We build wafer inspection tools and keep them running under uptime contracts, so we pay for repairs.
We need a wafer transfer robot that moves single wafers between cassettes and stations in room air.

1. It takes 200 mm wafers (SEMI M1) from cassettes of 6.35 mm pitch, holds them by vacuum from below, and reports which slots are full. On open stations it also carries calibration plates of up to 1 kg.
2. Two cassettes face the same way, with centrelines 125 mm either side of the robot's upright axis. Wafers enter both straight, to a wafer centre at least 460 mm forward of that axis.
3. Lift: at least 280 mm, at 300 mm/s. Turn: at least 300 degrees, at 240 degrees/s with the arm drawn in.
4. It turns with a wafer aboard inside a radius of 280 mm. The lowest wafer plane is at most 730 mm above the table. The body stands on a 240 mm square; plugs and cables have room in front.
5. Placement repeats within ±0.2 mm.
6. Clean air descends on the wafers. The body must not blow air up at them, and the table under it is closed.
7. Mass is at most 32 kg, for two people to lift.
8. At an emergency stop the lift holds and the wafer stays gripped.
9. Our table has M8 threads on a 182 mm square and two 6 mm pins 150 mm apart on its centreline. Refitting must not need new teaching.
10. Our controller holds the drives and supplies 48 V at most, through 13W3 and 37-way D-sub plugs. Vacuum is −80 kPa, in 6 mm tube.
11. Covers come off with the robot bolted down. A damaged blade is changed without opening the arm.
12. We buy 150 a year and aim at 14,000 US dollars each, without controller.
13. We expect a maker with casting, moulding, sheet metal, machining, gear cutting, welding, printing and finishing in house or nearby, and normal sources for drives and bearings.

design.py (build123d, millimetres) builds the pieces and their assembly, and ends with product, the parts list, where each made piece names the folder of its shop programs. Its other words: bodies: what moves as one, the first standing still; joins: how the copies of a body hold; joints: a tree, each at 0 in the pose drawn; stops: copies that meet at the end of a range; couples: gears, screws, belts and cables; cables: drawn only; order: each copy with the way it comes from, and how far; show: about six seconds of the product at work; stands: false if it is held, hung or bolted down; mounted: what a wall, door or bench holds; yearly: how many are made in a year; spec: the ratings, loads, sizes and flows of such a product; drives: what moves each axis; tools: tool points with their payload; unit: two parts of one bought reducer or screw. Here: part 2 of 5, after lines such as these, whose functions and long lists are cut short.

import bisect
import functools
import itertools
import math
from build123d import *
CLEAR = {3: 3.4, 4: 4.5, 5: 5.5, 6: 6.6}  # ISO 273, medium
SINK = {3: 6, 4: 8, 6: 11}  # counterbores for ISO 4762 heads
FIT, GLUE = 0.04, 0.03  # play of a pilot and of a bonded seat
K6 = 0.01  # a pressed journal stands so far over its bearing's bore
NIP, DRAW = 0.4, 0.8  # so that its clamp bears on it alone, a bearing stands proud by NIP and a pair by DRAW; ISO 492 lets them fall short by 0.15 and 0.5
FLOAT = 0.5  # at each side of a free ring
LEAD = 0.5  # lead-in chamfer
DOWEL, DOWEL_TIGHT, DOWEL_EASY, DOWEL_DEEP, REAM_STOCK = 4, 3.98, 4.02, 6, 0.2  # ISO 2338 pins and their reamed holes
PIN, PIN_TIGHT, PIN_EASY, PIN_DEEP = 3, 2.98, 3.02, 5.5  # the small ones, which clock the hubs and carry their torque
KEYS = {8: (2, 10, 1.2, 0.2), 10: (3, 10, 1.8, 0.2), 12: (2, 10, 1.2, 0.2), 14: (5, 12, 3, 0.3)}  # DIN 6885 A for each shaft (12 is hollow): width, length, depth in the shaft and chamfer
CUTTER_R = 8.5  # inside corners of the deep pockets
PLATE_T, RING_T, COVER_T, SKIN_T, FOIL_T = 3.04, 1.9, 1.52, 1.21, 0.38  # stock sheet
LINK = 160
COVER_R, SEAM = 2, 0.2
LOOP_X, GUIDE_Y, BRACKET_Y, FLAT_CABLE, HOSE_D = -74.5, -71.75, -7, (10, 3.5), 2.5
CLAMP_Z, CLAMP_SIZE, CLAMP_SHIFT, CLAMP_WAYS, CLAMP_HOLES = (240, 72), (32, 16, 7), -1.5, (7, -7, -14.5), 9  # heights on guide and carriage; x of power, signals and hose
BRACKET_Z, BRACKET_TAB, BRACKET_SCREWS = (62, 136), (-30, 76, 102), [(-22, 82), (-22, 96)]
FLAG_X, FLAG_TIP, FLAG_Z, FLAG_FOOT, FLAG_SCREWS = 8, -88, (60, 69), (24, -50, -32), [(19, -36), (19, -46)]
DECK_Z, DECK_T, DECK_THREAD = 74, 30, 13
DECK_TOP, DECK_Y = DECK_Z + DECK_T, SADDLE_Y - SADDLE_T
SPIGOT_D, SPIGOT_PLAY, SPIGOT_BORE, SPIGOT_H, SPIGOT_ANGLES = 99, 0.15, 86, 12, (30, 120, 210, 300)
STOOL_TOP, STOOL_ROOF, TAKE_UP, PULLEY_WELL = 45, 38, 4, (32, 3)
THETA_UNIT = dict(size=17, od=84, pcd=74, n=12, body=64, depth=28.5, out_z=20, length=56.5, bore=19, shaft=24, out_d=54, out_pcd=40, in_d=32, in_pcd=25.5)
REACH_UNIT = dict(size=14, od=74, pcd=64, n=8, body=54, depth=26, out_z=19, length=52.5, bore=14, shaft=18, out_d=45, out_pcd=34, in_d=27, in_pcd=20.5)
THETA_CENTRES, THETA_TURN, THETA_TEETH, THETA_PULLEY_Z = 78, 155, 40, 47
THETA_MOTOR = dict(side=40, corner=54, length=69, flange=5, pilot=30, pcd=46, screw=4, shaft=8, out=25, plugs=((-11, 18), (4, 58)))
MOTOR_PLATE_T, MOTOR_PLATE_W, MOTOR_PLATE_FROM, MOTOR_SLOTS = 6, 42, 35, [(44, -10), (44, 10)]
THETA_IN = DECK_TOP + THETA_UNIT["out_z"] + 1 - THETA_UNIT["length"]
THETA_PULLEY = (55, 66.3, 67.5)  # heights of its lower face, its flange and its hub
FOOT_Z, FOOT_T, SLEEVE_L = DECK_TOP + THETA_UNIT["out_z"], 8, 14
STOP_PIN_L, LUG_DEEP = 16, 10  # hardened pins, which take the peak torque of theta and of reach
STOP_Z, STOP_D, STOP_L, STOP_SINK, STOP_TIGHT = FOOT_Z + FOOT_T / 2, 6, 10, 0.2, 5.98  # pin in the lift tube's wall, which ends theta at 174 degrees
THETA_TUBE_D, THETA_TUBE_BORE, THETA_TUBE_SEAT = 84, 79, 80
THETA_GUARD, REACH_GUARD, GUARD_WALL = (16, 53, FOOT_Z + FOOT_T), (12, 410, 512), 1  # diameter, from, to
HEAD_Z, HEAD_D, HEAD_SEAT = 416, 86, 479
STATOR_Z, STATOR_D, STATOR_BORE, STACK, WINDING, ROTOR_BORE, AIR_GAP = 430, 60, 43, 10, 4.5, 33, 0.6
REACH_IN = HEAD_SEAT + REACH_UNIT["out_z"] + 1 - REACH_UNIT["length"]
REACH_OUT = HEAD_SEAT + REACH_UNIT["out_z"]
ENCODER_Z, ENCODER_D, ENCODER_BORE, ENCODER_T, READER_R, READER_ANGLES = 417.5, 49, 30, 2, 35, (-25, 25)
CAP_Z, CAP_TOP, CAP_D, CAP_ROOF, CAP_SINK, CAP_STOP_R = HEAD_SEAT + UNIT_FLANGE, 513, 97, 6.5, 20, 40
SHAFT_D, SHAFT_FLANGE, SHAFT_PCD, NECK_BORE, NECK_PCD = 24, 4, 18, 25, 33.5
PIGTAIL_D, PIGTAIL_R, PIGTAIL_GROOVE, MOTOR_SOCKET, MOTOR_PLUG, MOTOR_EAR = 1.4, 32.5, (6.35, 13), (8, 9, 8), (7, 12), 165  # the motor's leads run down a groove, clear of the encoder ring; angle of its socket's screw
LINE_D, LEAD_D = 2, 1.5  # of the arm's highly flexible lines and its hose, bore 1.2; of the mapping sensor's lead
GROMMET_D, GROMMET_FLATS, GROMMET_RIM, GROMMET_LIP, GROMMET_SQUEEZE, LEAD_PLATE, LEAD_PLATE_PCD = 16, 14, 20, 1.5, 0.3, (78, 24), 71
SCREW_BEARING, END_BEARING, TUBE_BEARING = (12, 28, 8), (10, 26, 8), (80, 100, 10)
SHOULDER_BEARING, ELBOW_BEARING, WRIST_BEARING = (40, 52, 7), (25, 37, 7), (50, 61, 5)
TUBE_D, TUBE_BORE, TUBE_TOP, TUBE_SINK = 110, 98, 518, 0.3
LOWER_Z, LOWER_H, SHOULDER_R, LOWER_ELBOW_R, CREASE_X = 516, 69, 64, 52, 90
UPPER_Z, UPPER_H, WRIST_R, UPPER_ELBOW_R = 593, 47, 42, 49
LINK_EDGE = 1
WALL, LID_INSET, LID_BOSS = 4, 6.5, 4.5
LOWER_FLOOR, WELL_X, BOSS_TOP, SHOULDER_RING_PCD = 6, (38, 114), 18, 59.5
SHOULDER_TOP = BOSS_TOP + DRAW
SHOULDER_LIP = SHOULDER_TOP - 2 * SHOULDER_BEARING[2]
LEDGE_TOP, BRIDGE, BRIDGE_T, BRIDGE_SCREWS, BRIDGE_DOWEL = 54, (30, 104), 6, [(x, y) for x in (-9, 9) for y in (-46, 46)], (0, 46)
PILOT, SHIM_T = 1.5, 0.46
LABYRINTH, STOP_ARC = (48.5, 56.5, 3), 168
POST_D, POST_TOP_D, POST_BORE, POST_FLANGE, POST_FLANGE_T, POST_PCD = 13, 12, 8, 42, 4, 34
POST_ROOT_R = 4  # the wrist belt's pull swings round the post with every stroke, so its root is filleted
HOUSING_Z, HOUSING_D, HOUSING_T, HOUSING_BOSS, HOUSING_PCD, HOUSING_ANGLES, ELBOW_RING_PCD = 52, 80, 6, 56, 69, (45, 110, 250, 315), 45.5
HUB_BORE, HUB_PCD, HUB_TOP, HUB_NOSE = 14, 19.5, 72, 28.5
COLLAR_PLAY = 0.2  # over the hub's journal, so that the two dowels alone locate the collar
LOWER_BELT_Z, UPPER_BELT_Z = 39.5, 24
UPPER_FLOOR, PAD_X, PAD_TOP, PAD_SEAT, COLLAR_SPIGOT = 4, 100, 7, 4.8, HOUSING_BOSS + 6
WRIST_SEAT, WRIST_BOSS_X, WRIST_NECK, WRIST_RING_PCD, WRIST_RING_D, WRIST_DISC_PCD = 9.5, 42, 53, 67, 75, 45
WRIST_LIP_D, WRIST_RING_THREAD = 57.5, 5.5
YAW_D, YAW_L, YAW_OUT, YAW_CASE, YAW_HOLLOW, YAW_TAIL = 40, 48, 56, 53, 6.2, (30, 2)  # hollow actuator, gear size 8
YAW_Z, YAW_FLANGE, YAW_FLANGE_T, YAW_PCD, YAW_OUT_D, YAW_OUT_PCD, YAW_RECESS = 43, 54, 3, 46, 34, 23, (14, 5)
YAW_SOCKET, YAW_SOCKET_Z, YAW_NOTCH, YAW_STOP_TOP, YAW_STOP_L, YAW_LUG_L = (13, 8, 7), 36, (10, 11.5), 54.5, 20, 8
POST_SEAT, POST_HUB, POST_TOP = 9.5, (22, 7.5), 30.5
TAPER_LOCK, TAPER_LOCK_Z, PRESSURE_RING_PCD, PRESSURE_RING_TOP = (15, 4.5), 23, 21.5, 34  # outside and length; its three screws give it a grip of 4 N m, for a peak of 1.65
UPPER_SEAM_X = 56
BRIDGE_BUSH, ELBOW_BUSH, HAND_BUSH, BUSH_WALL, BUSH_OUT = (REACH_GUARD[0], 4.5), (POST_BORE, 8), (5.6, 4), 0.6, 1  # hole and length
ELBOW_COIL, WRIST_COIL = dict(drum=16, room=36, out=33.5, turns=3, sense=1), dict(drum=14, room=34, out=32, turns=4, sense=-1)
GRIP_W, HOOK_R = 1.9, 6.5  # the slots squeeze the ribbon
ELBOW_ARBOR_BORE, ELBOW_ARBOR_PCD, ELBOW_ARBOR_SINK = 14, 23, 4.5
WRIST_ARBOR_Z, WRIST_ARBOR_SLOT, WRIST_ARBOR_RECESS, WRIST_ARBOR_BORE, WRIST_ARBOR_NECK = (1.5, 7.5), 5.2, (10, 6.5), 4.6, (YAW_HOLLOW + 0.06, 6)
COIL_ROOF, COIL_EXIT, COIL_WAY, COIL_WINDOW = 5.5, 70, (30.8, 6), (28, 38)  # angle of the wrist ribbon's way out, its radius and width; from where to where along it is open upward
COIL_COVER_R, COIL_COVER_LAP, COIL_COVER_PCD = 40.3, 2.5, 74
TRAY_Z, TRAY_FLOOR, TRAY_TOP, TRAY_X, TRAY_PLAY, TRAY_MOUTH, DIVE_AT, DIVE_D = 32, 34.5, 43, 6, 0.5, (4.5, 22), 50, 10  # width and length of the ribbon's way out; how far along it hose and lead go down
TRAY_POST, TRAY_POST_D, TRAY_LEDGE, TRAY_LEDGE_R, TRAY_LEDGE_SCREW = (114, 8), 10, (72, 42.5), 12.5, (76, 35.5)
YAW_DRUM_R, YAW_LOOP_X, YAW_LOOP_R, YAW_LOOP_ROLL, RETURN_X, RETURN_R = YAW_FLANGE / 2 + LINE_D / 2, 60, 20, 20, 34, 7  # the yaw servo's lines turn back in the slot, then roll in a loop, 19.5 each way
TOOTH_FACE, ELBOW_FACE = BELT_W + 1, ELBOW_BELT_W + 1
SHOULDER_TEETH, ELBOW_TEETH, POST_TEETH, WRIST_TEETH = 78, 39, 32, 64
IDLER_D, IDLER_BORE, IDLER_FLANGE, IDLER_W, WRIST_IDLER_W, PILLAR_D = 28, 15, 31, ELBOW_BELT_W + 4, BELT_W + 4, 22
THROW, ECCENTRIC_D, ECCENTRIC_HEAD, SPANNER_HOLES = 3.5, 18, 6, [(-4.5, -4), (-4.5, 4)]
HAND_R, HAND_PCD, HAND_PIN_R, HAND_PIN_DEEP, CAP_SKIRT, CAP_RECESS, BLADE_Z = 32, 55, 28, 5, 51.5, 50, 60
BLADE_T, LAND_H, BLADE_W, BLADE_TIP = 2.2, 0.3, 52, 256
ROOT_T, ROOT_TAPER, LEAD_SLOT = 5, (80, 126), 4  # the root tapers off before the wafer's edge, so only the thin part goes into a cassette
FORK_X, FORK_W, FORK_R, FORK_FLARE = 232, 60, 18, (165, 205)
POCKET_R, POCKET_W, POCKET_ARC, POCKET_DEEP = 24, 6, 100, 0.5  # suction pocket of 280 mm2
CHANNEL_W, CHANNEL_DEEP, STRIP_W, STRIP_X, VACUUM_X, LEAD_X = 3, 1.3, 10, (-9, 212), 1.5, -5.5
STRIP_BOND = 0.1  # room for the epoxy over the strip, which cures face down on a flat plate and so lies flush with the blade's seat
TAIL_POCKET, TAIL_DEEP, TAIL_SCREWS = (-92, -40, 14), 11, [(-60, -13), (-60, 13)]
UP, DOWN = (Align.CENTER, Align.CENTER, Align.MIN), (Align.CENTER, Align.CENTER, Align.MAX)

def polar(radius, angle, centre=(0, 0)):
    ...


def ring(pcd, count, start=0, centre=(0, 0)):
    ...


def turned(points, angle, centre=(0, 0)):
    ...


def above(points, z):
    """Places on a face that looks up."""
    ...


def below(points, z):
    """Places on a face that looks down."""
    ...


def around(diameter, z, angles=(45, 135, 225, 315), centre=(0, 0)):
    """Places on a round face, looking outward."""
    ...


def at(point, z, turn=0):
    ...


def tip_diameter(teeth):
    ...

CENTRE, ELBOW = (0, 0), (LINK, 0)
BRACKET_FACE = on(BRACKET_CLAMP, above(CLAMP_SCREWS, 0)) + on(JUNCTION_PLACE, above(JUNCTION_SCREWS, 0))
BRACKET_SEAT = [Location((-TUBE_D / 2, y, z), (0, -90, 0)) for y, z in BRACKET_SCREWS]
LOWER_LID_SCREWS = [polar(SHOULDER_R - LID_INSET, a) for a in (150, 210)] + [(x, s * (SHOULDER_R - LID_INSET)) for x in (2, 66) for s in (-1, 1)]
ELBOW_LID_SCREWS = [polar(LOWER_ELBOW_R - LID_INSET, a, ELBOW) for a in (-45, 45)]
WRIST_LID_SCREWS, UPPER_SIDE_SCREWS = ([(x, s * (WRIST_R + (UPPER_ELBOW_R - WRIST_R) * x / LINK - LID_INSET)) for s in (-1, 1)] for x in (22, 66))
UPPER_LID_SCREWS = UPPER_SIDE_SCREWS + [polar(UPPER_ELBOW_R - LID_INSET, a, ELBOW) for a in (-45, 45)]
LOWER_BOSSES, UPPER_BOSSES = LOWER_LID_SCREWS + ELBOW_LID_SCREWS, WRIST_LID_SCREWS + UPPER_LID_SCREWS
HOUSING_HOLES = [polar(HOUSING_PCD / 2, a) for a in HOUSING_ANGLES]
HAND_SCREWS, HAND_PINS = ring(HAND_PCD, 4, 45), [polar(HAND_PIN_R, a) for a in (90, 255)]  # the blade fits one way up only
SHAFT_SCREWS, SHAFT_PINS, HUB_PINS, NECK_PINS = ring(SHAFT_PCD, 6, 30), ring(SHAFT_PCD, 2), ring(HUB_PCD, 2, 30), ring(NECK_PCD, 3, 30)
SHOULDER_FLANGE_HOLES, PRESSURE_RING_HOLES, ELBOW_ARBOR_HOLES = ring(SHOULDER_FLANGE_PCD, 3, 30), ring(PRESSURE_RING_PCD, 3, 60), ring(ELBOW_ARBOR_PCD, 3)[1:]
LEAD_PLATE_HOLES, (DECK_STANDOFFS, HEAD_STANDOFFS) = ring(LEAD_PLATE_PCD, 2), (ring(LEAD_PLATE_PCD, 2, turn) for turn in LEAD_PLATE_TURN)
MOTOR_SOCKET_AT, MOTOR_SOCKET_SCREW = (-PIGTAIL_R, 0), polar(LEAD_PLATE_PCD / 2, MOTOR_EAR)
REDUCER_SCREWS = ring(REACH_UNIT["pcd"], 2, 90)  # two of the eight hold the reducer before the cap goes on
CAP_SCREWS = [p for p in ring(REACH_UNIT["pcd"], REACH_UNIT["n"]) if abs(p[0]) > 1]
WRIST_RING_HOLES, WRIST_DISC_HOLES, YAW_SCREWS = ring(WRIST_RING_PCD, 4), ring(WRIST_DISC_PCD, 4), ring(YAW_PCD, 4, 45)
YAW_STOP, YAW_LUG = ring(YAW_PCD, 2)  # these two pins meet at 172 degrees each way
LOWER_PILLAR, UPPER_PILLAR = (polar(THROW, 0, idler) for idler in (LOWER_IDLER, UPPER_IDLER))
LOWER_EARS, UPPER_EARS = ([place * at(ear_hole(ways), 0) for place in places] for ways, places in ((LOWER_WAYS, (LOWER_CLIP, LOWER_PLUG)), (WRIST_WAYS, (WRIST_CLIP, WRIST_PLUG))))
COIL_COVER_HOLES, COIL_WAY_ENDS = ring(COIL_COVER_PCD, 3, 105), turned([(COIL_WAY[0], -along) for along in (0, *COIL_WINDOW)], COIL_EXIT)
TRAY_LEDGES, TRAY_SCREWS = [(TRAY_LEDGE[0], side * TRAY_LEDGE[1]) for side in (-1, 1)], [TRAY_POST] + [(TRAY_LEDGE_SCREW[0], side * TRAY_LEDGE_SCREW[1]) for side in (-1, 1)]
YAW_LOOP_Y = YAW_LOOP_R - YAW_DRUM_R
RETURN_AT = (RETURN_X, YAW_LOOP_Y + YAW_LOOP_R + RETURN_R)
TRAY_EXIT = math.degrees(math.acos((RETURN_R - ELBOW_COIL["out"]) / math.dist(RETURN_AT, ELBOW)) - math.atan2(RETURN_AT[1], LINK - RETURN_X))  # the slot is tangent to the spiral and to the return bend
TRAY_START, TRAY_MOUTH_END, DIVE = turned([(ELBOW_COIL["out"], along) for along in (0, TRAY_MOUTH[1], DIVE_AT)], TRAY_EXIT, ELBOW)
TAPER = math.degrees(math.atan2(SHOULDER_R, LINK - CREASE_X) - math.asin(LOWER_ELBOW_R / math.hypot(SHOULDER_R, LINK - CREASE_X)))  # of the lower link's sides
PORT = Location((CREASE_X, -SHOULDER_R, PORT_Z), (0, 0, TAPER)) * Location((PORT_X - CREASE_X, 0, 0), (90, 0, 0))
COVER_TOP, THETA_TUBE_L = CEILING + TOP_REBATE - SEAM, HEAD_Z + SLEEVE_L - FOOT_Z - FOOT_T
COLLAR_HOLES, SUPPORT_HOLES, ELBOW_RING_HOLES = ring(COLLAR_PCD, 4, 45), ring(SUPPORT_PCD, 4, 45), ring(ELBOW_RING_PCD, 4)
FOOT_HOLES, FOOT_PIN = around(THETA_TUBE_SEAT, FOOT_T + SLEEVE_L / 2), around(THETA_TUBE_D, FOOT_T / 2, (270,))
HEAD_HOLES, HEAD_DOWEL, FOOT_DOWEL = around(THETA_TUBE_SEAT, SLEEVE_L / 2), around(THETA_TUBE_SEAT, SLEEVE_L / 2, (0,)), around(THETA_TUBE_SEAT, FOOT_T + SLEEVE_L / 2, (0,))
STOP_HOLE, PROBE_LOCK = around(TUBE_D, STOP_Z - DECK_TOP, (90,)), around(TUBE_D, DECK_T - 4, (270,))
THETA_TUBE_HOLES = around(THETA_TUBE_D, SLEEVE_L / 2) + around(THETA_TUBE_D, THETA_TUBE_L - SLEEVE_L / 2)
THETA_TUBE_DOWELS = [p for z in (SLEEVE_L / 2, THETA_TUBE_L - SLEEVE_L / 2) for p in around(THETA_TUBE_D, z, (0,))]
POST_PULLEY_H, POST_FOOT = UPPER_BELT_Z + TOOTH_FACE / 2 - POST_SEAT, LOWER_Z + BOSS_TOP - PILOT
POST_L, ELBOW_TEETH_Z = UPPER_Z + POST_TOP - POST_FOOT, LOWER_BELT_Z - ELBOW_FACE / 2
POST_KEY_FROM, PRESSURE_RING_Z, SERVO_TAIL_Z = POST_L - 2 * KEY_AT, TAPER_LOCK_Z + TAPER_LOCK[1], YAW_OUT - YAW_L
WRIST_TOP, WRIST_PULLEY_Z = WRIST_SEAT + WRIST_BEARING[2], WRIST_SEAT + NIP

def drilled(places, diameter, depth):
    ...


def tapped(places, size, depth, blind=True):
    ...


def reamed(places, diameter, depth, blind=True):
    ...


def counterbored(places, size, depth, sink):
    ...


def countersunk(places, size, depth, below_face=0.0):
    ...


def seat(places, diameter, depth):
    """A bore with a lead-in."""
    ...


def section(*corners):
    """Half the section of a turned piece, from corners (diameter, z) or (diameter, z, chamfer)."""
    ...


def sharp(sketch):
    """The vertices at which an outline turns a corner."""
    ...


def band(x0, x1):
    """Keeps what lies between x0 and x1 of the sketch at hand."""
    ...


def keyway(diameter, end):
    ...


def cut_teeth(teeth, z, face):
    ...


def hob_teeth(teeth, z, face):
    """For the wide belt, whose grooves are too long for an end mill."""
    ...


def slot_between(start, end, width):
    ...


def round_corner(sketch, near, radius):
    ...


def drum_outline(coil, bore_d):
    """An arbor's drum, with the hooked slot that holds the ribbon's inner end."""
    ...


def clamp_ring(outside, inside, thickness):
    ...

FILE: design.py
def make_cable_bracket():
    """Carries the harness's moving clamp and the connector block, and screens the loop from the theta drive."""
    (low, high), (end, z0, z1), side = BRACKET_Z, BRACKET_TAB, -TUBE_D / 2
    middle, back = LOOP_X + CLAMP_SHIFT, BRACKET_Y + RING_T
    with BuildPart() as bracket:
        with BuildSketch(Plane.XY.offset(z0)) as bent:
            Polygon((middle, BRACKET_Y), (side - RING_T, BRACKET_Y), (side - RING_T, end), (side, end), (side, back), (middle, back), align=None)
            fillet(bent.vertices().sort_by_distance((side, back, 0))[0], COVER_R + RING_T)
            fillet(bent.vertices().sort_by_distance((side - RING_T, BRACKET_Y, 0))[0], COVER_R)
        extrude(amount=z1 - z0)
        with Locations((middle, BRACKET_Y + RING_T / 2, low)):
            Box(CLAMP_SIZE[0], RING_T, high - low, align=UP)
        drilled([p * at(CENTRE, RING_T) for p in BRACKET_SEAT], CLEAR[3], RING_T)
        tapped(BRACKET_FACE, 3, RING_T, blind=False)
    return bracket.part


def make_lift_flag():
    """Its vane runs through the three slot sensors of the lift."""
    reach, y0, y1 = FLAG_FOOT
    low, high, inner = FLAG_Z[0] - DECK_Z, FLAG_Z[1] - DECK_Z, FLAG_X + COVER_T / 2
    with BuildPart() as flag:
        with BuildSketch(Plane.XZ.offset(-y1)) as bent:
            Polygon((reach, 0), (inner - COVER_T, 0), (inner - COVER_T, low), (inner, low), (inner, -COVER_T), (reach, -COVER_T), align=None)
            fillet(bent.vertices().sort_by_distance((inner - COVER_T, 0, 0))[0], COVER_R + COVER_T)
            fillet(bent.vertices().sort_by_distance((inner, -COVER_T, 0))[0], COVER_R)
        extrude(amount=y1 - y0)
        with Locations((FLAG_X, (FLAG_TIP + y0) / 2, (low + high) / 2)):
            Box(COVER_T, y0 - FLAG_TIP, high - low)
        drilled(above(FLAG_SCREWS, 0), CLEAR[3], COVER_T)
    return flag.part


def make_motor_plate():
    """Slides under the deck to tighten the theta belt; x points from the column's axis to the motor."""
    end = THETA_CENTRES + MOTOR_PLATE_W / 2
    with BuildPart() as plate:
        with BuildSketch():
            with Locations(((MOTOR_PLATE_FROM + end) / 2, 0)):
                RectangleRounded(end - MOTOR_PLATE_FROM, MOTOR_PLATE_W, 3)
            with Locations(*MOTOR_SLOTS):
                SlotCenterToCenter(TAKE_UP, CLEAR[4], mode=Mode.SUBTRACT)
        extrude(amount=MOTOR_PLATE_T)
        seat(above([(THETA_CENTRES, 0)], MOTOR_PLATE_T), THETA_MOTOR["pilot"] + FIT, MOTOR_PLATE_T)
        tapped(above(ring(THETA_MOTOR["pcd"], 4, 45, (THETA_CENTRES, 0)), MOTOR_PLATE_T), 4, MOTOR_PLATE_T, blind=False)
    return plate.part


def make_theta_pulley():
    """Screwed to the reducer's hollow input; z = 0 is that face."""
    low, flange, hub = (z - THETA_IN for z in THETA_PULLEY)
    tip, unit = tip_diameter(THETA_TEETH), THETA_UNIT
    with BuildPart() as pulley:
        revolve(section((unit["bore"], low + PILOT), (unit["in_d"], low + PILOT), (unit["in_d"], low), (tip, low), (tip, flange), (tip + 4, flange), (tip + 4, hub), (tip, hub), (tip, 3, LEAD),
                        (unit["in_d"] + FIT, 3, LEAD), (unit["in_d"] + FIT, 0), (unit["bore"], 0)), Axis.Z)
        cut_teeth(THETA_TEETH, low, flange - low)
        drilled(above(ring(unit["in_pcd"], 6), 0), CLEAR[3], -low)
    return pulley.part


def output_pilot(unit, bore_d):
    """Corners of the ring that centres a piece in a reducer's output, clear of the spinning input shaft."""
    return (bore_d, 2), (unit["shaft"] + 1.2, 2), (unit["shaft"] + 1.2, -PILOT), (unit["shaft"] + 5 - FIT, -PILOT, 0.3), (unit["shaft"] + 5 - FIT, 0)


def make_theta_foot():
    top, guard = FOOT_T + SLEEVE_L, THETA_GUARD[0] + GLUE
    with BuildPart() as foot:
        revolve(section(*output_pilot(THETA_UNIT, guard), (THETA_TUBE_D, 0, LEAD), (THETA_TUBE_D, FOOT_T), (THETA_TUBE_SEAT - FIT, FOOT_T), (THETA_TUBE_SEAT - FIT, top, LEAD),
                        (THETA_TUBE_SEAT - 12, top, LEAD), (THETA_TUBE_SEAT - 12, FOOT_T), (guard, FOOT_T)), Axis.Z)
        drilled(above(ring(THETA_UNIT["out_pcd"], THETA_UNIT["n"]), FOOT_T), CLEAR[3], FOOT_T)
        tapped(FOOT_HOLES, 4, 7, blind=False)
        reamed(FOOT_DOWEL, DOWEL_TIGHT, 7, blind=False)
        reamed(FOOT_PIN, DOWEL_TIGHT, LUG_DEEP)  # for the pin that meets the stop and passes the home sensor
    return foot.part


def guard(diameter, z0, z1):
    """Keeps the cables off a reducer's spinning bore."""
    clamp_ring(diameter, diameter - 2 * GUARD_WALL, z1 - z0)


def make_theta_guard():
    with BuildPart() as tube:
        guard(*THETA_GUARD)
    return tube.part


def make_reach_guard():
    with BuildPart() as tube:
        guard(*REACH_GUARD)
    return tube.part


def double_d(diameter, flats):
    with BuildSketch() as outline:
        Circle(diameter / 2)
        Rectangle(2 * diameter, flats, mode=Mode.INTERSECT)
    return outline.sketch


def make_lead_plate():
    """Holds a grommet on the axis of theta: one on the carriage and one on the turret, so that no plug or terminal takes the twist or the weight of the lines."""
    with BuildPart() as plate:
        with BuildSketch():
            Circle(LEAD_PLATE[0] / 2)
            Rectangle(LEAD_PLATE[0] + 2, LEAD_PLATE[1], mode=Mode.INTERSECT)
            add(double_d(GROMMET_D, GROMMET_FLATS).rotate(Axis.Z, 90), mode=Mode.SUBTRACT)
        extrude(amount=RING_T)
        drilled(above(LEAD_PLATE_HOLES, RING_T), CLEAR[3], RING_T)
    return plate.part


def make_theta_tube():
    length, deep = THETA_TUBE_L, SLEEVE_L + 1
    with BuildPart() as tube:
        revolve(section((THETA_TUBE_SEAT, 0, LEAD), (THETA_TUBE_D, 0), (THETA_TUBE_D, length), (THETA_TUBE_SEAT, length, LEAD), (THETA_TUBE_SEAT, length - deep),
                        (THETA_TUBE_BORE, length - deep - 1), (THETA_TUBE_BORE, deep + 1), (THETA_TUBE_SEAT, deep)), Axis.Z)
        drilled(THETA_TUBE_HOLES, CLEAR[4], 3)
        reamed(THETA_TUBE_DOWELS, DOWEL_EASY, 3, blind=False)
    return tube.part


def make_lift_tube():
    """Its top is the neck under the shoulder."""
    length, bearing, (_, od, width) = TUBE_TOP - DECK_TOP, CAP_Z - DECK_TOP, TUBE_BEARING
    with BuildPart() as tube:
        revolve(section((SPIGOT_D, 0, LEAD), (TUBE_D, 0), (TUBE_D, length), (od + 1, length, LEAD), (od + 1, bearing + width + 2), (od + GLUE, bearing + width), (od + GLUE, bearing), (TUBE_BORE, bearing),
                        (TUBE_BORE, SPIGOT_H + 2), (SPIGOT_D, SPIGOT_H + 1)), Axis.Z)
        countersunk(around(TUBE_D + 0.2, SPIGOT_H / 2, SPIGOT_ANGLES), 4, (TUBE_D - TUBE_BORE) / 2 + 1, TUBE_SINK + 0.1)
        reamed(STOP_HOLE, STOP_TIGHT, (TUBE_D - TUBE_BORE) / 2 + 1, blind=False)
    return tube.part


# ================================================================ shoulder drive
def make_drive_housing():
    """Head of the theta tube: stator below, reducer above."""
    stack, ledge, top = STATOR_Z + STACK - HEAD_Z, HEAD_SEAT - HEAD_Z, CAP_Z - FLOAT - HEAD_Z
    unit, under = REACH_UNIT, HEAD_SEAT - REACH_UNIT["depth"] - HEAD_Z
    with BuildPart() as housing:
        revolve(section((STATOR_D + 0.05, 0, LEAD), (THETA_TUBE_SEAT - FIT, 0, LEAD), (THETA_TUBE_SEAT - FIT, SLEEVE_L), (HEAD_D, SLEEVE_L, LEAD), (HEAD_D, top), (unit["od"] + 1, top, LEAD), (unit["od"] + 1, ledge),
                        (unit["body"], ledge, LEAD), (unit["body"], under), (STATOR_D - 3, under - 2), (STATOR_D - 3, stack), (STATOR_D + 0.05, stack)), Axis.Z)
        tapped(above(ring(unit["pcd"], unit["n"]), ledge), 3, 8)
        with BuildSketch():
            SlotCenterPoint((-STATOR_D / 2, 0), MOTOR_SOCKET_AT, PIGTAIL_GROOVE[0])
        extrude(amount=PIGTAIL_GROOVE[1], mode=Mode.SUBTRACT)
        tapped(below([polar(READER_R, a) for a in READER_ANGLES] + HEAD_STANDOFFS + [MOTOR_SOCKET_SCREW], 0), 3, 7)
        tapped(HEAD_HOLES, 4, 11, blind=False)
        reamed(HEAD_DOWEL, DOWEL_TIGHT, 11, blind=False)
    return housing.part


def make_rotor_shaft():
    """Carries the magnets and the encoder ring, each against a shoulder, on the reducer's input; z = 0 is that face."""
    unit, low, collar = REACH_UNIT, ENCODER_Z - REACH_IN, STATOR_Z + STACK + 2 - REACH_IN
    with BuildPart() as shaft:
        revolve(section((unit["bore"], -6), (unit["in_d"], -6), (unit["in_d"], low), (ENCODER_BORE - GLUE, low, 0.3), (ENCODER_BORE - GLUE, low + ENCODER_T), (ROTOR_BORE - GLUE, low + ENCODER_T, 0.3),
                        (ROTOR_BORE - GLUE, collar), (ROTOR_BORE + 3, collar), (ROTOR_BORE + 3, 3, LEAD), (unit["in_d"] + FIT, 3, LEAD), (unit["in_d"] + FIT, 0), (unit["bore"], 0)), Axis.Z)
        drilled(above(ring(unit["in_pcd"], 6), 0), CLEAR[3], 6)
    return shaft.part


def make_reach_shaft():
    top, guard_seat = LOWER_Z + LEDGE_TOP + PILOT - REACH_OUT, REACH_GUARD[0] + GLUE
    with BuildPart() as shaft:
        revolve(section(*output_pilot(REACH_UNIT, guard_seat), (REACH_UNIT["out_d"] - 1, 0, 0.3), (REACH_UNIT["out_d"] - 1, SHAFT_FLANGE, 0.3), (SHAFT_D - FIT, SHAFT_FLANGE), (SHAFT_D - FIT, top, 0.3), (guard_seat, top)), Axis.Z)
        drilled(above(ring(REACH_UNIT["out_pcd"], REACH_UNIT["n"]), SHAFT_FLANGE), CLEAR[3], SHAFT_FLANGE)
        tapped(above(SHAFT_SCREWS, top), 3, 7)
        reamed(above(SHAFT_PINS, top), PIN_TIGHT, PIN_DEEP)
    return shaft.part


def make_shoulder_cap():
    """Closes the drive; the lower link turns on its neck, which ends in the shoulder pulley."""
    top, (journal, _, width), (seat_d, _, seat_l) = CAP_TOP - CAP_Z, SHOULDER_BEARING, TUBE_BEARING
    shoulder = LOWER_Z + SHOULDER_LIP - CAP_Z
    neck, roof, inside = shoulder + 2 * width - 2 - DRAW, top - CAP_ROOF, REACH_UNIT["body"] + FIT
    with BuildPart() as cap:
        revolve(section((inside, 0, LEAD), (seat_d - 0.02, 0, LEAD), (seat_d - 0.02, seat_l + FLOAT), (HEAD_D, seat_l + FLOAT), (HEAD_D, roof), (CAP_D, roof, LEAD), (CAP_D, top, LEAD), (journal + 4, top), (journal + 4, shoulder),
                        (journal, shoulder), (journal, neck, LEAD), (NECK_BORE, neck), (NECK_BORE, roof, LEAD), (inside, roof)), Axis.Z)
        counterbored(above(CAP_SCREWS, top), 3, top, CAP_SINK)
        drilled(above(REDUCER_SCREWS, top), SINK[3], top)
        tapped(above(ring(NECK_PCD, 6), neck), 3, 8)
        reamed(above(NECK_PINS, neck), PIN_TIGHT, PIN_DEEP)
        reamed(above([(-CAP_STOP_R, 0)], top), DOWEL_TIGHT, LUG_DEEP)
    return cap.part


def make_shoulder_pulley():
    """Fixed to theta, whose torque its three dowels carry; it also clamps the inner rings of the shoulder bearings."""
    journal, tip, teeth = SHOULDER_BEARING[0], tip_diameter(SHOULDER_TEETH), ELBOW_TEETH_Z - SHOULDER_TOP
    top = teeth + ELBOW_FACE
    with BuildPart() as pulley:
        revolve(section((NECK_BORE, -2), (journal - FIT, -2, LEAD), (journal - FIT, 0), (journal + 4, 0), (journal + 4, teeth), (tip, teeth), (tip, top), (NECK_BORE, top, LEAD)), Axis.Z)
        hob_teeth(SHOULDER_TEETH, teeth, ELBOW_FACE)
        counterbored(above(ring(NECK_PCD, 6), top), 3, top + 2, 10)
        reamed(below(NECK_PINS, -2), PIN_EASY, PIN_DEEP)
        tapped(below(SHOULDER_FLANGE_HOLES, teeth), 3, 6)
    return pulley.part


def make_shoulder_flange():
    """Keeps the belt up. It is a piece of its own, so that the hob can run out."""
    with BuildPart() as flange:
        clamp_ring(round(tip_diameter(SHOULDER_TEETH)) + 4, SHOULDER_BEARING[0] + 4.3, COVER_T)
        drilled(above(SHOULDER_FLANGE_HOLES, COVER_T), CLEAR[3], COVER_T)
    return flange.part


def make_shoulder_ring():
    with BuildPart() as clamp:
        clamp_ring(SHOULDER_RING_PCD + 8.5, SHOULDER_BEARING[1] - 3.5, PLATE_T)
        drilled(above(ring(SHOULDER_RING_PCD, 4, 45), PLATE_T), CLEAR[3], PLATE_T)
    return clamp.part


def make_bridge_shim():
    """Its thickness is picked at assembly, so that the bridge strains neither the reducer nor the shoulder bearings."""
    with BuildPart() as shim:
        clamp_ring(SHAFT_D - 0.4, REACH_GUARD[0] - 2 * GUARD_WALL + 1, SHIM_T)
        drilled(above(SHAFT_SCREWS + SHAFT_PINS, SHIM_T), CLEAR[3], SHIM_T)
    return shim.part


def make_drive_bridge():
    """Takes the reach shaft's torque over the fixed pulley into the lower link."""
    with BuildPart() as bridge:
        with BuildSketch():
            RectangleRounded(*BRIDGE, 4)
        extrude(amount=BRIDGE_T)
        seat(below([(0, 0)], 0), SHAFT_D, PILOT + SHIM_T)
        seat(above([(0, 0)], BRIDGE_T), REACH_GUARD[0], BRIDGE_T)
        drilled(above(SHAFT_SCREWS, BRIDGE_T), CLEAR[3], BRIDGE_T)
        reamed(above(SHAFT_PINS, BRIDGE_T), PIN_EASY, BRIDGE_T, blind=False)
        drilled(above(BRIDGE_SCREWS, BRIDGE_T), CLEAR[4], BRIDGE_T)
        reamed(above([BRIDGE_DOWEL], BRIDGE_T), DOWEL_EASY, BRIDGE_T, blind=False)
    return bridge.part


# ================================================================ links
def lower_outline(inset=0.0):
    wide, narrow = SHOULDER_R - inset, LOWER_ELBOW_R - inset
    crease = CREASE_X - inset * math.tan(math.radians(TAPER / 2))
    with BuildSketch() as outline:
        with BuildLine():
            CenterArc((0, 0), wide, 90, 180)
            CenterArc(ELBOW, narrow, TAPER - 90, 180 - 2 * TAPER)
            for side in (-1, 1):
                Polyline((0, side * wide), (crease, side * wide), polar(narrow, side * (90 - TAPER), ELBOW))
        make_face()
    return outline.sketch


def upper_outline(inset=0.0):
    angle = 90 + math.degrees(math.asin((UPPER_ELBOW_R - WRIST_R) / LINK))
    with BuildSketch() as outline:
        with BuildLine():
            CenterArc((0, 0), WRIST_R - inset, angle, 360 - 2 * angle)
            CenterArc(ELBOW, UPPER_ELBOW_R - inset, -angle, 2 * angle)
            for side in (-1, 1):
                Line(polar(WRIST_R - inset, side * angle), polar(UPPER_ELBOW_R - inset, side * angle, ELBOW))
        make_face()
    return outline.sketch


def lid_bosses(screws, radius=LID_BOSS):
    with Locations(*screws):
        Circle(radius, mode=Mode.SUBTRACT)


def make_lower_link():
    _, od, width = SHOULDER_BEARING
    with BuildPart() as link:
        extrude(lower_outline(), amount=LOWER_H)
        chamfer(link.edges().group_by(Axis.Z)[0], LINK_EDGE)
        # Three storeys of pocket: over the ledges, round the belt, and the well for the cables
        with BuildSketch(Plane.XY.offset(LEDGE_TOP)) as loft_room:
            add(lower_outline(WALL))
            lid_bosses(LOWER_BOSSES)
            fillet(sharp(loft_room), CUTTER_R)
        extrude(amount=LOWER_H - LEDGE_TOP, mode=Mode.SUBTRACT)
        with BuildSketch(Plane.XY.offset(BOSS_TOP)) as belt_room:
            add(lower_outline(WALL))
            lid_bosses(LOWER_BOSSES)
            with Locations(*[(0, side * SHOULDER_R) for side in (-1, 1)]):
                RectangleRounded(BRIDGE[0], 2 * (SHOULDER_R - BRIDGE_DOWEL[1] + 6), 4, mode=Mode.SUBTRACT)
            for angle in HOUSING_ANGLES:
                SlotCenterPoint(polar(LOWER_ELBOW_R, angle, ELBOW), polar(HOUSING_PCD / 2, angle, ELBOW), 13, mode=Mode.SUBTRACT)
            fillet(sharp(belt_room), CUTTER_R)
        extrude(amount=LEDGE_TOP - BOSS_TOP, mode=Mode.SUBTRACT)
        with BuildSketch(Plane.XY.offset(LOWER_FLOOR)) as well:
            add(lower_outline(WALL))
            lid_bosses(LOWER_BOSSES)
            band(*WELL_X)
            fillet(sharp(well), CUTTER_R)
            SlotCenterPoint(((WELL_X[1] + LINK) / 2 - CUTTER_R, 0), ELBOW, 2 * CUTTER_R)  # leads the cables under the elbow post
        extrude(amount=BOSS_TOP - LOWER_FLOOR, mode=Mode.SUBTRACT)
        with Locations((*LOWER_PILLAR, LOWER_FLOOR)):
            Cylinder(PILLAR_D / 2, LOWER_BELT_Z - IDLER_W / 2 - LOWER_FLOOR, align=UP)
        tapped(above([LOWER_PILLAR], LOWER_BELT_Z - IDLER_W / 2), 5, 12)
        tapped(LOWER_EARS, 3, LOWER_FLOOR, blind=False)
        # Shoulder
        seat(above([(0, 0)], BOSS_TOP), od, 2 * width - DRAW)
        drilled(below([(0, 0)], 0), od - 3.5, SHOULDER_LIP)
        tapped(above(ring(SHOULDER_RING_PCD, 4, 45), BOSS_TOP), 3, 8)
        tapped(above(BRIDGE_SCREWS, LEDGE_TOP), 4, 9)
        reamed(above([BRIDGE_DOWEL], LEDGE_TOP), DOWEL_TIGHT, DOWEL_DEEP)
        with BuildSketch():  # the lift tube's rim runs in this groove
            Circle(LABYRINTH[1])
            Circle(LABYRINTH[0], mode=Mode.SUBTRACT)
        extrude(amount=LABYRINTH[2], mode=Mode.SUBTRACT)
        with BuildSketch():  # the stop pin's way
            SlotArc(Edge.make_circle(CAP_STOP_R, start_angle=180 - STOP_ARC / 2, end_angle=180 + STOP_ARC / 2), 7)
        extrude(amount=SHOULDER_LIP, mode=Mode.SUBTRACT)
        # Elbow
        drilled(above([ELBOW], LEDGE_TOP), HOUSING_D, LEDGE_TOP - HOUSING_Z)
        tapped(above(turned(HOUSING_HOLES, 0, ELBOW), HOUSING_Z), 4, 8)
        drilled(above([ELBOW], BOSS_TOP), POST_FLANGE, PILOT)
        tapped(above(ring(POST_PCD, 4, 45, ELBOW), BOSS_TOP - PILOT), 3, 8)
        tapped(above(LOWER_BOSSES, LOWER_H), 3, 7)
        tapped([PORT], 12, WALL + 1, blind=False)
    return link.part


def lid(outline, axis, hole, x0, x1, screws):
    """Each lid is parted, so that its long part comes off while the joint above it stays together."""
    with BuildSketch() as plan:
        add(outline)
        band(x0, x1)
    with BuildPart() as plate:
        extrude(plan.sketch, amount=PLATE_T)
        drilled(above([axis], PLATE_T), hole, PLATE_T)
        countersunk(above(screws, PLATE_T), 3, PLATE_T)
    return plate.part


def make_lower_lid():
    with BuildPart() as long_part:
        add(lid(lower_outline(), ELBOW, HOUSING_BOSS + 1, -LINK, LINK - SEAM / 2, LOWER_LID_SCREWS))
    return long_part.part


def make_elbow_lid():
    with BuildPart() as end:
        add(lid(lower_outline(), ELBOW, HOUSING_BOSS + 1, LINK + SEAM / 2, 2 * LINK, ELBOW_LID_SCREWS))
    return end.part


def upper_room(x0=-WRIST_R, x1=2 * LINK, ledges=False, play=0.0):
    """A storey of the upper link's pocket."""
    with BuildSketch() as room:
        add(upper_outline(WALL + play))
        lid_bosses(UPPER_BOSSES, LID_BOSS + play)
        if ledges:
            lid_bosses(TRAY_LEDGES, TRAY_LEDGE_R)
        band(x0, x1)
        fillet(sharp(room), CUTTER_R - play)
    return room.sketch

def coil_cover_outline(play=0.0):
    start, _, end = COIL_WAY_ENDS
    with BuildSketch() as outline:
        Circle(COIL_COVER_R + play)
        slot_between(start, end, COIL_WAY[1] + 2 * (COIL_COVER_LAP + play))
    return outline.sketch


def make_upper_link():
    """Its origin is on the wrist's axis."""
    idler, boss, (start, window, end) = UPPER_BELT_Z - WRIST_IDLER_W / 2, WRIST_TOP - NIP, COIL_WAY_ENDS
    with BuildPart() as link:
        extrude(upper_outline(), amount=UPPER_H)
        chamfer(link.edges().group_by(Axis.Z)[0], LINK_EDGE)
        # Four storeys of pocket: over the tray's ledges, over the wrist's boss, over the elbow's pad, and the well between them
        for z, x0, x1 in ((TRAY_Z, -WRIST_R, 2 * LINK), (boss, -WRIST_R, 2 * LINK), (PAD_TOP, WRIST_BOSS_X, 2 * LINK), (UPPER_FLOOR, WRIST_BOSS_X, PAD_X)):
            extrude(upper_room(x0, x1, z < TRAY_Z).moved(at(CENTRE, z)), amount=UPPER_H - z, mode=Mode.SUBTRACT)
        for centre, diameter, top in ((UPPER_PILLAR, PILLAR_D, idler), (TRAY_POST, TRAY_POST_D, TRAY_Z)):
            with Locations((*centre, PAD_TOP)):
                Cylinder(diameter / 2, top - PAD_TOP, align=UP)
        tapped(above([UPPER_PILLAR], idler), 5, 11)
        tapped(above(TRAY_SCREWS, TRAY_Z), 3, 7)
        tapped(UPPER_EARS, 3, UPPER_FLOOR, blind=False)
        # Wrist, and under it the room for the spiral
        seat(above([CENTRE], boss), WRIST_BEARING[1], boss - WRIST_SEAT)
        drilled(above([CENTRE], boss), WRIST_LIP_D, boss)
        tapped(above(WRIST_RING_HOLES, boss), 3, WRIST_RING_THREAD)
        extrude(coil_cover_outline(SEAM), amount=SKIN_T, mode=Mode.SUBTRACT)
        with BuildSketch() as room:
            Circle(WRIST_COIL["room"])
            slot_between(start, end, COIL_WAY[1])
            round_corner(room, window, 2)
        extrude(amount=COIL_ROOF, mode=Mode.SUBTRACT)
        with BuildSketch():
            slot_between(window, end, COIL_WAY[1])
        extrude(amount=boss, mode=Mode.SUBTRACT)
        tapped(below(COIL_COVER_HOLES, SKIN_T), 3, 6)
        # Elbow
        seat(below([ELBOW], 0), COLLAR_SPIGOT, PILOT)
        drilled(above([ELBOW], PAD_TOP), HUB_PCD + 7.5, PAD_TOP - PAD_SEAT)
        drilled(above([ELBOW], PAD_TOP), HUB_BORE, PAD_TOP)
        drilled(above(ring(HUB_PCD, 6, 0, ELBOW), PAD_SEAT), CLEAR[3], PAD_SEAT)
        reamed(above(turned(HUB_PINS, 0, ELBOW), PAD_SEAT), PIN_EASY, PAD_SEAT, blind=False)
        tapped(above(UPPER_BOSSES, UPPER_H), 3, 7)
    return link.part


def make_coil_cover():
    """The floor on which the wrist's spiral slides"""
    with BuildPart() as plate:
        extrude(coil_cover_outline(), amount=SKIN_T)
        drilled(above(COIL_COVER_HOLES, SKIN_T), CLEAR[3], SKIN_T)
    return plate.part


def make_cable_tray():
    """Keeps the lines off the wrist belt. It holds the elbow's spiral, a slot that grips the ribbon, and the rolling loop to the yaw servo"""
    height, leg, wide = TRAY_TOP - TRAY_Z, YAW_LOOP_Y + YAW_LOOP_R, YAW_LOOP_R + LINE_D / 2 + TRAY_PLAY
    with BuildLine() as way:
        straight = Line(TRAY_START, polar(RETURN_R, TRAY_EXIT, RETURN_AT))
        TangentArc(straight @ 1, (RETURN_X, leg), tangent=straight % 1)
        Line((RETURN_X, leg), (YAW_LOOP_X, leg))
    with BuildPart() as tray:
        with BuildSketch():
            add(upper_room(play=TRAY_PLAY))
            band(TRAY_X, 2 * LINK)
            Circle(YAW_DRUM_R, mode=Mode.SUBTRACT)
        extrude(amount=height)
        with BuildSketch(Plane.XY.offset(TRAY_FLOOR - TRAY_Z)) as ways:
            with Locations(ELBOW):
                Circle(ELBOW_COIL["room"])
            slot_between(TRAY_START, TRAY_MOUTH_END, TRAY_MOUTH[0])
            round_corner(ways, TRAY_MOUTH_END, 1)
            with Locations((YAW_LOOP_X, YAW_LOOP_Y)):
                Rectangle(2 * YAW_LOOP_ROLL, 2 * wide)
            with Locations((YAW_LOOP_X + YAW_LOOP_ROLL, YAW_LOOP_Y)):
                Circle(wide)
            for side, x in ((1, RETURN_X + 2), (-1, 0)):  # for the standing leg, and for the moving one on its way to the drum
                y = YAW_LOOP_Y + side * (wide - TRAY_MOUTH[0] / 2)
                slot_between((x, y), (YAW_LOOP_X, y), TRAY_MOUTH[0])
            fillet([v for v in sharp(ways) if v.X < YAW_LOOP_X], 2)
            SlotArc(way.wire(), GRIP_W)
        extrude(amount=TRAY_TOP - TRAY_FLOOR, mode=Mode.SUBTRACT)
        drilled(above([ELBOW], height), 2 * (ELBOW_COIL["drum"] + TRAY_PLAY), height)
        drilled(above([UPPER_PILLAR], height), ECCENTRIC_D + 2 * (THROW + TRAY_PLAY), height)
        drilled(above([DIVE], height), DIVE_D, height)
        drilled(above(TRAY_SCREWS, height), CLEAR[3], height)
    return tray.part


def make_upper_lid():
    with BuildPart() as long_part:
        add(lid(upper_outline(), CENTRE, YAW_FLANGE, UPPER_SEAM_X + SEAM / 2, 2 * LINK, UPPER_LID_SCREWS))
    return long_part.part


def make_wrist_lid():
    with BuildPart() as end:
        add(lid(upper_outline(), CENTRE, YAW_FLANGE, -LINK, UPPER_SEAM_X - SEAM / 2, WRIST_LID_SCREWS))
    return end.part


# ================================================================ elbow and wrist
def make_elbow_housing():
    _, od, width = ELBOW_BEARING
    top, lip = LOWER_H - DRAW - HOUSING_Z, LOWER_H - 2 * width - HOUSING_Z
    with BuildPart() as housing:
        revolve(section((od - 3.5, 0, 0.3), (HOUSING_D - FIT, 0, LEAD), (HOUSING_D - FIT, HOUSING_T, LEAD), (HOUSING_BOSS, HOUSING_T), (HOUSING_BOSS, top, LEAD), (od, top, LEAD), (od, lip), (od - 3.5, lip)), Axis.Z)
        drilled(above(HOUSING_HOLES, HOUSING_T), CLEAR[4], HOUSING_T)
        tapped(above(ELBOW_RING_HOLES, top), 3, 8)
    return housing.part


def make_elbow_ring():
    with BuildPart() as clamp:
        clamp_ring(HOUSING_BOSS, ELBOW_BEARING[1] - 3.5, PLATE_T)
        countersunk(above(ELBOW_RING_HOLES, PLATE_T), 3, PLATE_T)
    return clamp.part


def make_elbow_hub():
    """Shaft and pulley of the upper link in one, pressed into its bearings; z = 0 is the pulley's lower face."""
    tip, journal, top = tip_diameter(ELBOW_TEETH), ELBOW_BEARING[0] + K6, HUB_TOP - DRAW - ELBOW_TEETH_Z
    with BuildPart() as hub:
        revolve(section((HUB_BORE, 0, LEAD), (tip, 0), (tip, ELBOW_FACE), (journal, ELBOW_FACE), (journal, top, 0.3), (HUB_BORE, top)), Axis.Z)
        hob_teeth(ELBOW_TEETH, 0, ELBOW_FACE)
        tapped(above(ring(HUB_PCD, 6), top), 3, 7)
        reamed(above(HUB_PINS, top), PIN_TIGHT, PIN_DEEP)
    return hub.part


def make_hub_flange():
    """Flange of the elbow's pulley, clamped under the inner rings. It is a piece of its own, so that the hob can run out."""
    rim, bore_d, top = round(tip_diameter(ELBOW_TEETH)) + 4, ELBOW_BEARING[0] + FIT, LOWER_H - 2 * ELBOW_BEARING[2] - ELBOW_TEETH_Z - ELBOW_FACE
    with BuildPart() as flange:
        revolve(section((bore_d, 0, LEAD), (rim, 0), (rim, 1.5), (HUB_NOSE, 1.5), (HUB_NOSE, top), (bore_d, top)), Axis.Z)
    return flange.part


def make_elbow_collar():
    """Clamps the inner rings and roofs the gap in the lid. The upper link seats on its whole top face, and its rim is the pilot."""
    top, hub, journal = UPPER_Z - LOWER_Z - LOWER_H, HUB_TOP - LOWER_H, ELBOW_BEARING[0] + COLLAR_PLAY
    with BuildPart() as collar:
        revolve(section((journal, 0, 0.3), (HUB_NOSE, 0), (HUB_NOSE, 4), (COLLAR_SPIGOT - FIT, 4, LEAD), (COLLAR_SPIGOT - FIT, top + PILOT, 0.3),
                        (HUB_BORE, top + PILOT), (HUB_BORE, hub), (journal, hub)), Axis.Z)
        drilled(above(ring(HUB_PCD, 6), top + PILOT), CLEAR[3], top + PILOT - hub)
        reamed(above(HUB_PINS, top + PILOT), PIN_EASY, top + PILOT - hub, blind=False)
    return collar.part


def make_elbow_post():
    """Stands fast in the lower link and holds the second belt's small pulley inside the upper one. The lines lie still in its bore."""
    shoulder, journal = UPPER_Z + POST_SEAT - POST_FOOT, POST_TOP_D - 0.02
    with BuildPart() as post:
        revolve(section((POST_BORE, 0, LEAD), (POST_FLANGE - FIT, 0, 0.3), (POST_FLANGE - FIT, POST_FLANGE_T, 0.3), (POST_D, POST_FLANGE_T), (POST_D, shoulder), (journal, shoulder), (journal, POST_L, 0.3), (POST_BORE, POST_L)), Axis.Z)
        fillet(post.edges().filter_by(GeomType.CIRCLE).filter_by_position(Axis.Z, POST_FLANGE_T, POST_FLANGE_T).sort_by(SortBy.RADIUS)[0], POST_ROOT_R)
        drilled(above(ring(POST_PCD, 4, 45), POST_FLANGE_T), CLEAR[3], POST_FLANGE_T)
        keyway(POST_TOP_D, POST_KEY_FROM)
    return post.part


def hub_keyway(bore_d):
    """Width of a hub's keyway, and how far it reaches from the axis."""
    width, _, depth, _ = KEYS[bore_d]
    return width, bore_d / 2 + width - depth + 0.2


def make_post_pulley():
    """A key clocks it, and a taper locking element in its mouth holds it without play."""
    tip, (hub, flange), teeth, lock = tip_diameter(POST_TEETH), POST_HUB, POST_PULLEY_H - TOOTH_FACE, TAPER_LOCK_Z - POST_SEAT
    width, reach = hub_keyway(POST_TOP_D)
    with BuildPart() as pulley:
        revolve(section((POST_TOP_D, 0, 0.2), (hub, 0, LEAD), (hub, flange), (tip + 4, flange), (tip + 4, teeth), (tip, teeth), (tip, POST_PULLEY_H), (TAPER_LOCK[0], POST_PULLEY_H, 0.3), (TAPER_LOCK[0], lock), (POST_TOP_D, lock)), Axis.Z)
        cut_teeth(POST_TEETH, teeth, TOOTH_FACE)
        Box(reach, width, lock, align=(Align.MIN, Align.CENTER, Align.MIN), mode=Mode.SUBTRACT)
        tapped(above(PRESSURE_RING_HOLES, POST_PULLEY_H), 3, 7)
    return pulley.part


def make_pressure_ring():
    """Its screws, driven from above, press the locking element home. It also carries the elbow's arbor."""
    bore_d, nose, rim, flange, top = POST_TOP_D + 0.1, TAPER_LOCK[0] - 0.1, 2 * ELBOW_COIL["drum"], POST_TOP - PRESSURE_RING_Z, PRESSURE_RING_TOP - PRESSURE_RING_Z
    with BuildPart() as clamp:
        revolve(section((bore_d, 0, 0.2), (nose, 0, 0.2), (nose, flange), (rim, flange, 0.3), (rim, top, 0.3), (bore_d, top, LEAD)), Axis.Z)
        countersunk(above(PRESSURE_RING_HOLES, top), 3, top)
        tapped(above(ELBOW_ARBOR_HOLES, top), 3, top, blind=False)
    return clamp.part


def make_elbow_arbor():
    """Fast to the post, it holds the inner end of the elbow's spiral."""
    height = TRAY_TOP - PRESSURE_RING_TOP
    with BuildPart() as arbor:
        extrude(drum_outline(ELBOW_COIL, ELBOW_ARBOR_BORE), amount=height)
        counterbored(above(ELBOW_ARBOR_HOLES, height), 3, height, ELBOW_ARBOR_SINK)
    return arbor.part


def make_wrist_arbor():
    """Pressed into the yaw servo's hollow shaft, it holds the inner end of the wrist's spiral, so that nothing twists the hose on its barb. z = 0 is the link's underside."""
    (low, high), (recess, roof), (neck, length), drum, collar = WRIST_ARBOR_Z, WRIST_ARBOR_RECESS, WRIST_ARBOR_NECK, 2 * WRIST_COIL["drum"], YAW_HOLLOW + 1.8
    with BuildPart() as arbor:
        revolve(section((recess, low), (drum, low), (drum, high), (collar, high), (collar, SERVO_TAIL_Z), (neck, SERVO_TAIL_Z), (neck, SERVO_TAIL_Z + length, 0.3),
                        (WRIST_ARBOR_BORE, SERVO_TAIL_Z + length), (WRIST_ARBOR_BORE, roof, 1), (recess, roof)), Axis.Z)
        with BuildSketch():
            Circle(drum)
            add(drum_outline(WRIST_COIL, WRIST_ARBOR_BORE), mode=Mode.SUBTRACT)
        extrude(amount=WRIST_ARBOR_SLOT, mode=Mode.SUBTRACT)
    return arbor.part


def eccentric(width):
    """Turned about its screw with a pin spanner, it presses an idler on the belt's back."""
    top = width + ECCENTRIC_HEAD
    revolve(section((0, 0), (IDLER_BORE - 0.02, 0, 0.3), (IDLER_BORE - 0.02, width), (ECCENTRIC_D, width), (ECCENTRIC_D, top, 0.3), (0, top)), Axis.Z)
    drilled(above([(THROW, 0)], top), 5.3, top)  # ISO 273, fine
    drilled(above(SPANNER_HOLES, top), 3.1, 4)


def make_eccentric():
    with BuildPart() as wide:
        eccentric(IDLER_W)
    return wide.part


def make_wrist_eccentric():
    with BuildPart() as narrow:
        eccentric(WRIST_IDLER_W)
    return narrow.part


def make_wrist_ring():
    """Clamps the wrist bearing's outer ring."""
    with BuildPart() as clamp:
        clamp_ring(WRIST_RING_D, WRIST_LIP_D, PLATE_T)
        countersunk(above(WRIST_RING_HOLES, PLATE_T), 3, PLATE_T)
    return clamp.part


def make_wrist_disc():
    """Clamps the wrist bearing's inner ring from below, and is the smooth roof over the wrist's spiral."""
    with BuildPart() as disc:
        clamp_ring(WRIST_NECK + 1, YAW_TAIL[0] + 2, PLATE_T)
        countersunk(above(WRIST_DISC_HOLES, PLATE_T), 3, PLATE_T)
    return disc.part


def make_wrist_pulley():
    """A sleeve that runs in the wrist bearing; the yaw servo hangs in it by its flange, and its cable winds on the drum above the teeth."""
    tip, journal, bore_d = tip_diameter(WRIST_TEETH), WRIST_BEARING[0], YAW_D + FIT
    shoulder, teeth, top = (z - WRIST_PULLEY_Z for z in (WRIST_TOP, UPPER_BELT_Z - TOOTH_FACE / 2, YAW_Z))
    flange = teeth + TOOTH_FACE
    with BuildPart() as pulley:
        revolve(section((bore_d, 0), (journal, 0, 0.3), (journal, shoulder), (WRIST_NECK, shoulder), (WRIST_NECK, teeth), (tip, teeth), (tip, flange), (tip + 4, flange), (tip + 4, flange + 1.5),
                        (YAW_FLANGE, flange + 1.5), (YAW_FLANGE, top, LEAD), (bore_d, top, LEAD)), Axis.Z)
        cut_teeth(WRIST_TEETH, teeth, TOOTH_FACE)
        with Locations((-YAW_FLANGE / 2, 0, top)):  # for the servo's socket
            Box(YAW_FLANGE / 2, *YAW_NOTCH, align=DOWN, mode=Mode.SUBTRACT)
        tapped(above(YAW_SCREWS, top), 3, 7)
        reamed(above([YAW_STOP], top), PIN_TIGHT, YAW_STOP_L - YAW_STOP_TOP + YAW_Z)
        tapped(below(WRIST_DISC_HOLES, 0), 3, 7)
    return pulley.part


# ================================================================ hand
def make_wrist_cap():
    top, web, face = BLADE_Z - CAP_SKIRT, YAW_OUT - 1 - CAP_SKIRT, YAW_OUT - CAP_SKIRT
    with BuildPart() as cap:
        revolve(section((CAP_RECESS, 0, 0.3), (2 * HAND_R, 0, LEAD), (2 * HAND_R, top, LEAD), (0, top), (0, face), (YAW_OUT_D + FIT, face), (YAW_OUT_D + FIT, web, 0.3), (CAP_RECESS, web)), Axis.Z)
        # Under the blade
        countersunk(above(ring(YAW_OUT_PCD, 4, 45), top), 3, top)
        tapped(above(HAND_SCREWS, top), 3, top, blind=False)
        reamed(above(HAND_PINS, top), DOWEL_TIGHT, HAND_PIN_DEEP)
        reamed(above([YAW_LUG], top), PIN_TIGHT, top - web, blind=False)
        tapped(above([(VACUUM_X, 0)], top), 3, top, blind=False)
        drilled(above([(VACUUM_X, 0)], top), 6.2, 0.8)  # O-ring 4 x 1
        drilled(above([(LEAD_X, 0)], top), HAND_BUSH[0], top)
    return cap.part


def strip_outline(play=0.0):
    with BuildSketch() as outline:
        with Locations((sum(STRIP_X) / 2, 0)):
            RectangleRounded(STRIP_X[1] - STRIP_X[0] + 2 * play, STRIP_W + 2 * play, 3.5 + play)
    return outline.sketch


def lead_slot(depth):
    """Open to the rear, so that the blade comes off without the sensor's lead being parted."""
    with BuildSketch() as slot:
        SlotCenterPoint((-HAND_R, 0), (LEAD_X, 0), LEAD_SLOT)
    extrude(slot.sketch, amount=depth, mode=Mode.SUBTRACT)


def make_blade():
    """Vacuum fork for 200 mm wafers (SEMI M1), thin enough for a cassette pitch of 6.35. It sags 0.2 under a wafer and 2.3 under the rated kilogram, of 3.1 that a slot leaves."""
    tine = (FORK_W / 2 + FORK_R) / 2
    with BuildPart() as blade:
        with BuildSketch() as plan:
            Polygon((0, -BLADE_W / 2), (FORK_FLARE[0], -BLADE_W / 2), (FORK_FLARE[1], -FORK_W / 2), (BLADE_TIP, -FORK_W / 2), (BLADE_TIP, FORK_W / 2), (FORK_FLARE[1], FORK_W / 2), (FORK_FLARE[0], BLADE_W / 2), (0, BLADE_W / 2), align=None)
            Circle(HAND_R)
            SlotCenterPoint((BLADE_TIP, 0), (FORK_X, 0), 2 * FORK_R, mode=Mode.SUBTRACT)
            fillet([v for v in sharp(plan) if v.X < BLADE_TIP - 1], 20)
            fillet(sharp(plan), 5)
        extrude(amount=ROOT_T)
        with BuildSketch(Plane.XZ):
            Polygon((ROOT_TAPER[0], ROOT_T), (ROOT_TAPER[1], BLADE_T), (BLADE_TIP, BLADE_T), (BLADE_TIP, ROOT_T), align=None)
        extrude(amount=FORK_W, both=True, mode=Mode.SUBTRACT)
        throat = Edge.make_circle(POCKET_R, start_angle=180 - POCKET_ARC / 2, end_angle=180 + POCKET_ARC / 2).moved(Location((FORK_X, 0)))
        with BuildSketch(Plane.XY.offset(BLADE_T)):  # the wafer lies on these three lands
            SlotArc(throat, POCKET_W + 4)
            with Locations(*[(BLADE_TIP - 7, side * tine) for side in (-1, 1)]):
                Circle(4)
        extrude(amount=LAND_H)
        with BuildSketch(Plane.XY.offset(BLADE_T + LAND_H)):
            SlotArc(throat, POCKET_W)
        extrude(amount=-POCKET_DEEP, mode=Mode.SUBTRACT)
        # Vacuum channel in the underside, closed by a bonded strip
        extrude(strip_outline(0.15), amount=FOIL_T + STRIP_BOND, mode=Mode.SUBTRACT)
        with BuildSketch():
            SlotCenterPoint(((VACUUM_X + FORK_X - POCKET_R) / 2, 0), (VACUUM_X, 0), CHANNEL_W)
        extrude(amount=CHANNEL_DEEP, mode=Mode.SUBTRACT)
        drilled(above([(FORK_X - POCKET_R, 0)], BLADE_T), 2, BLADE_T)
        lead_slot(ROOT_T)
        drilled(above(HAND_SCREWS, ROOT_T), CLEAR[3], ROOT_T)
        reamed(above(HAND_PINS, ROOT_T), DOWEL_EASY, ROOT_T, blind=False)
    return blade.part


def make_channel_strip():
    with BuildPart() as strip:
        extrude(strip_outline(), amount=FOIL_T)
        drilled(above([(VACUUM_X, 0)], FOIL_T), 2.5, FOIL_T)
        lead_slot(FOIL_T)
    return strip.part


def tail_cover_outline(play=0.0):
    x0, x1, width = TAIL_POCKET
    with BuildSketch() as outline:
        Polygon((x0 - 2 - play, -width / 2 - 3 - play), (x1 + 3 + play, -width / 2 - 17 - play), (x1 + 3 + play, width / 2 + 17 + play), (x0 - 2 - play, width / 2 + 3 + play), align=None)
        fillet(outline.vertices(), 3.5 + play)
    return outline.sketch
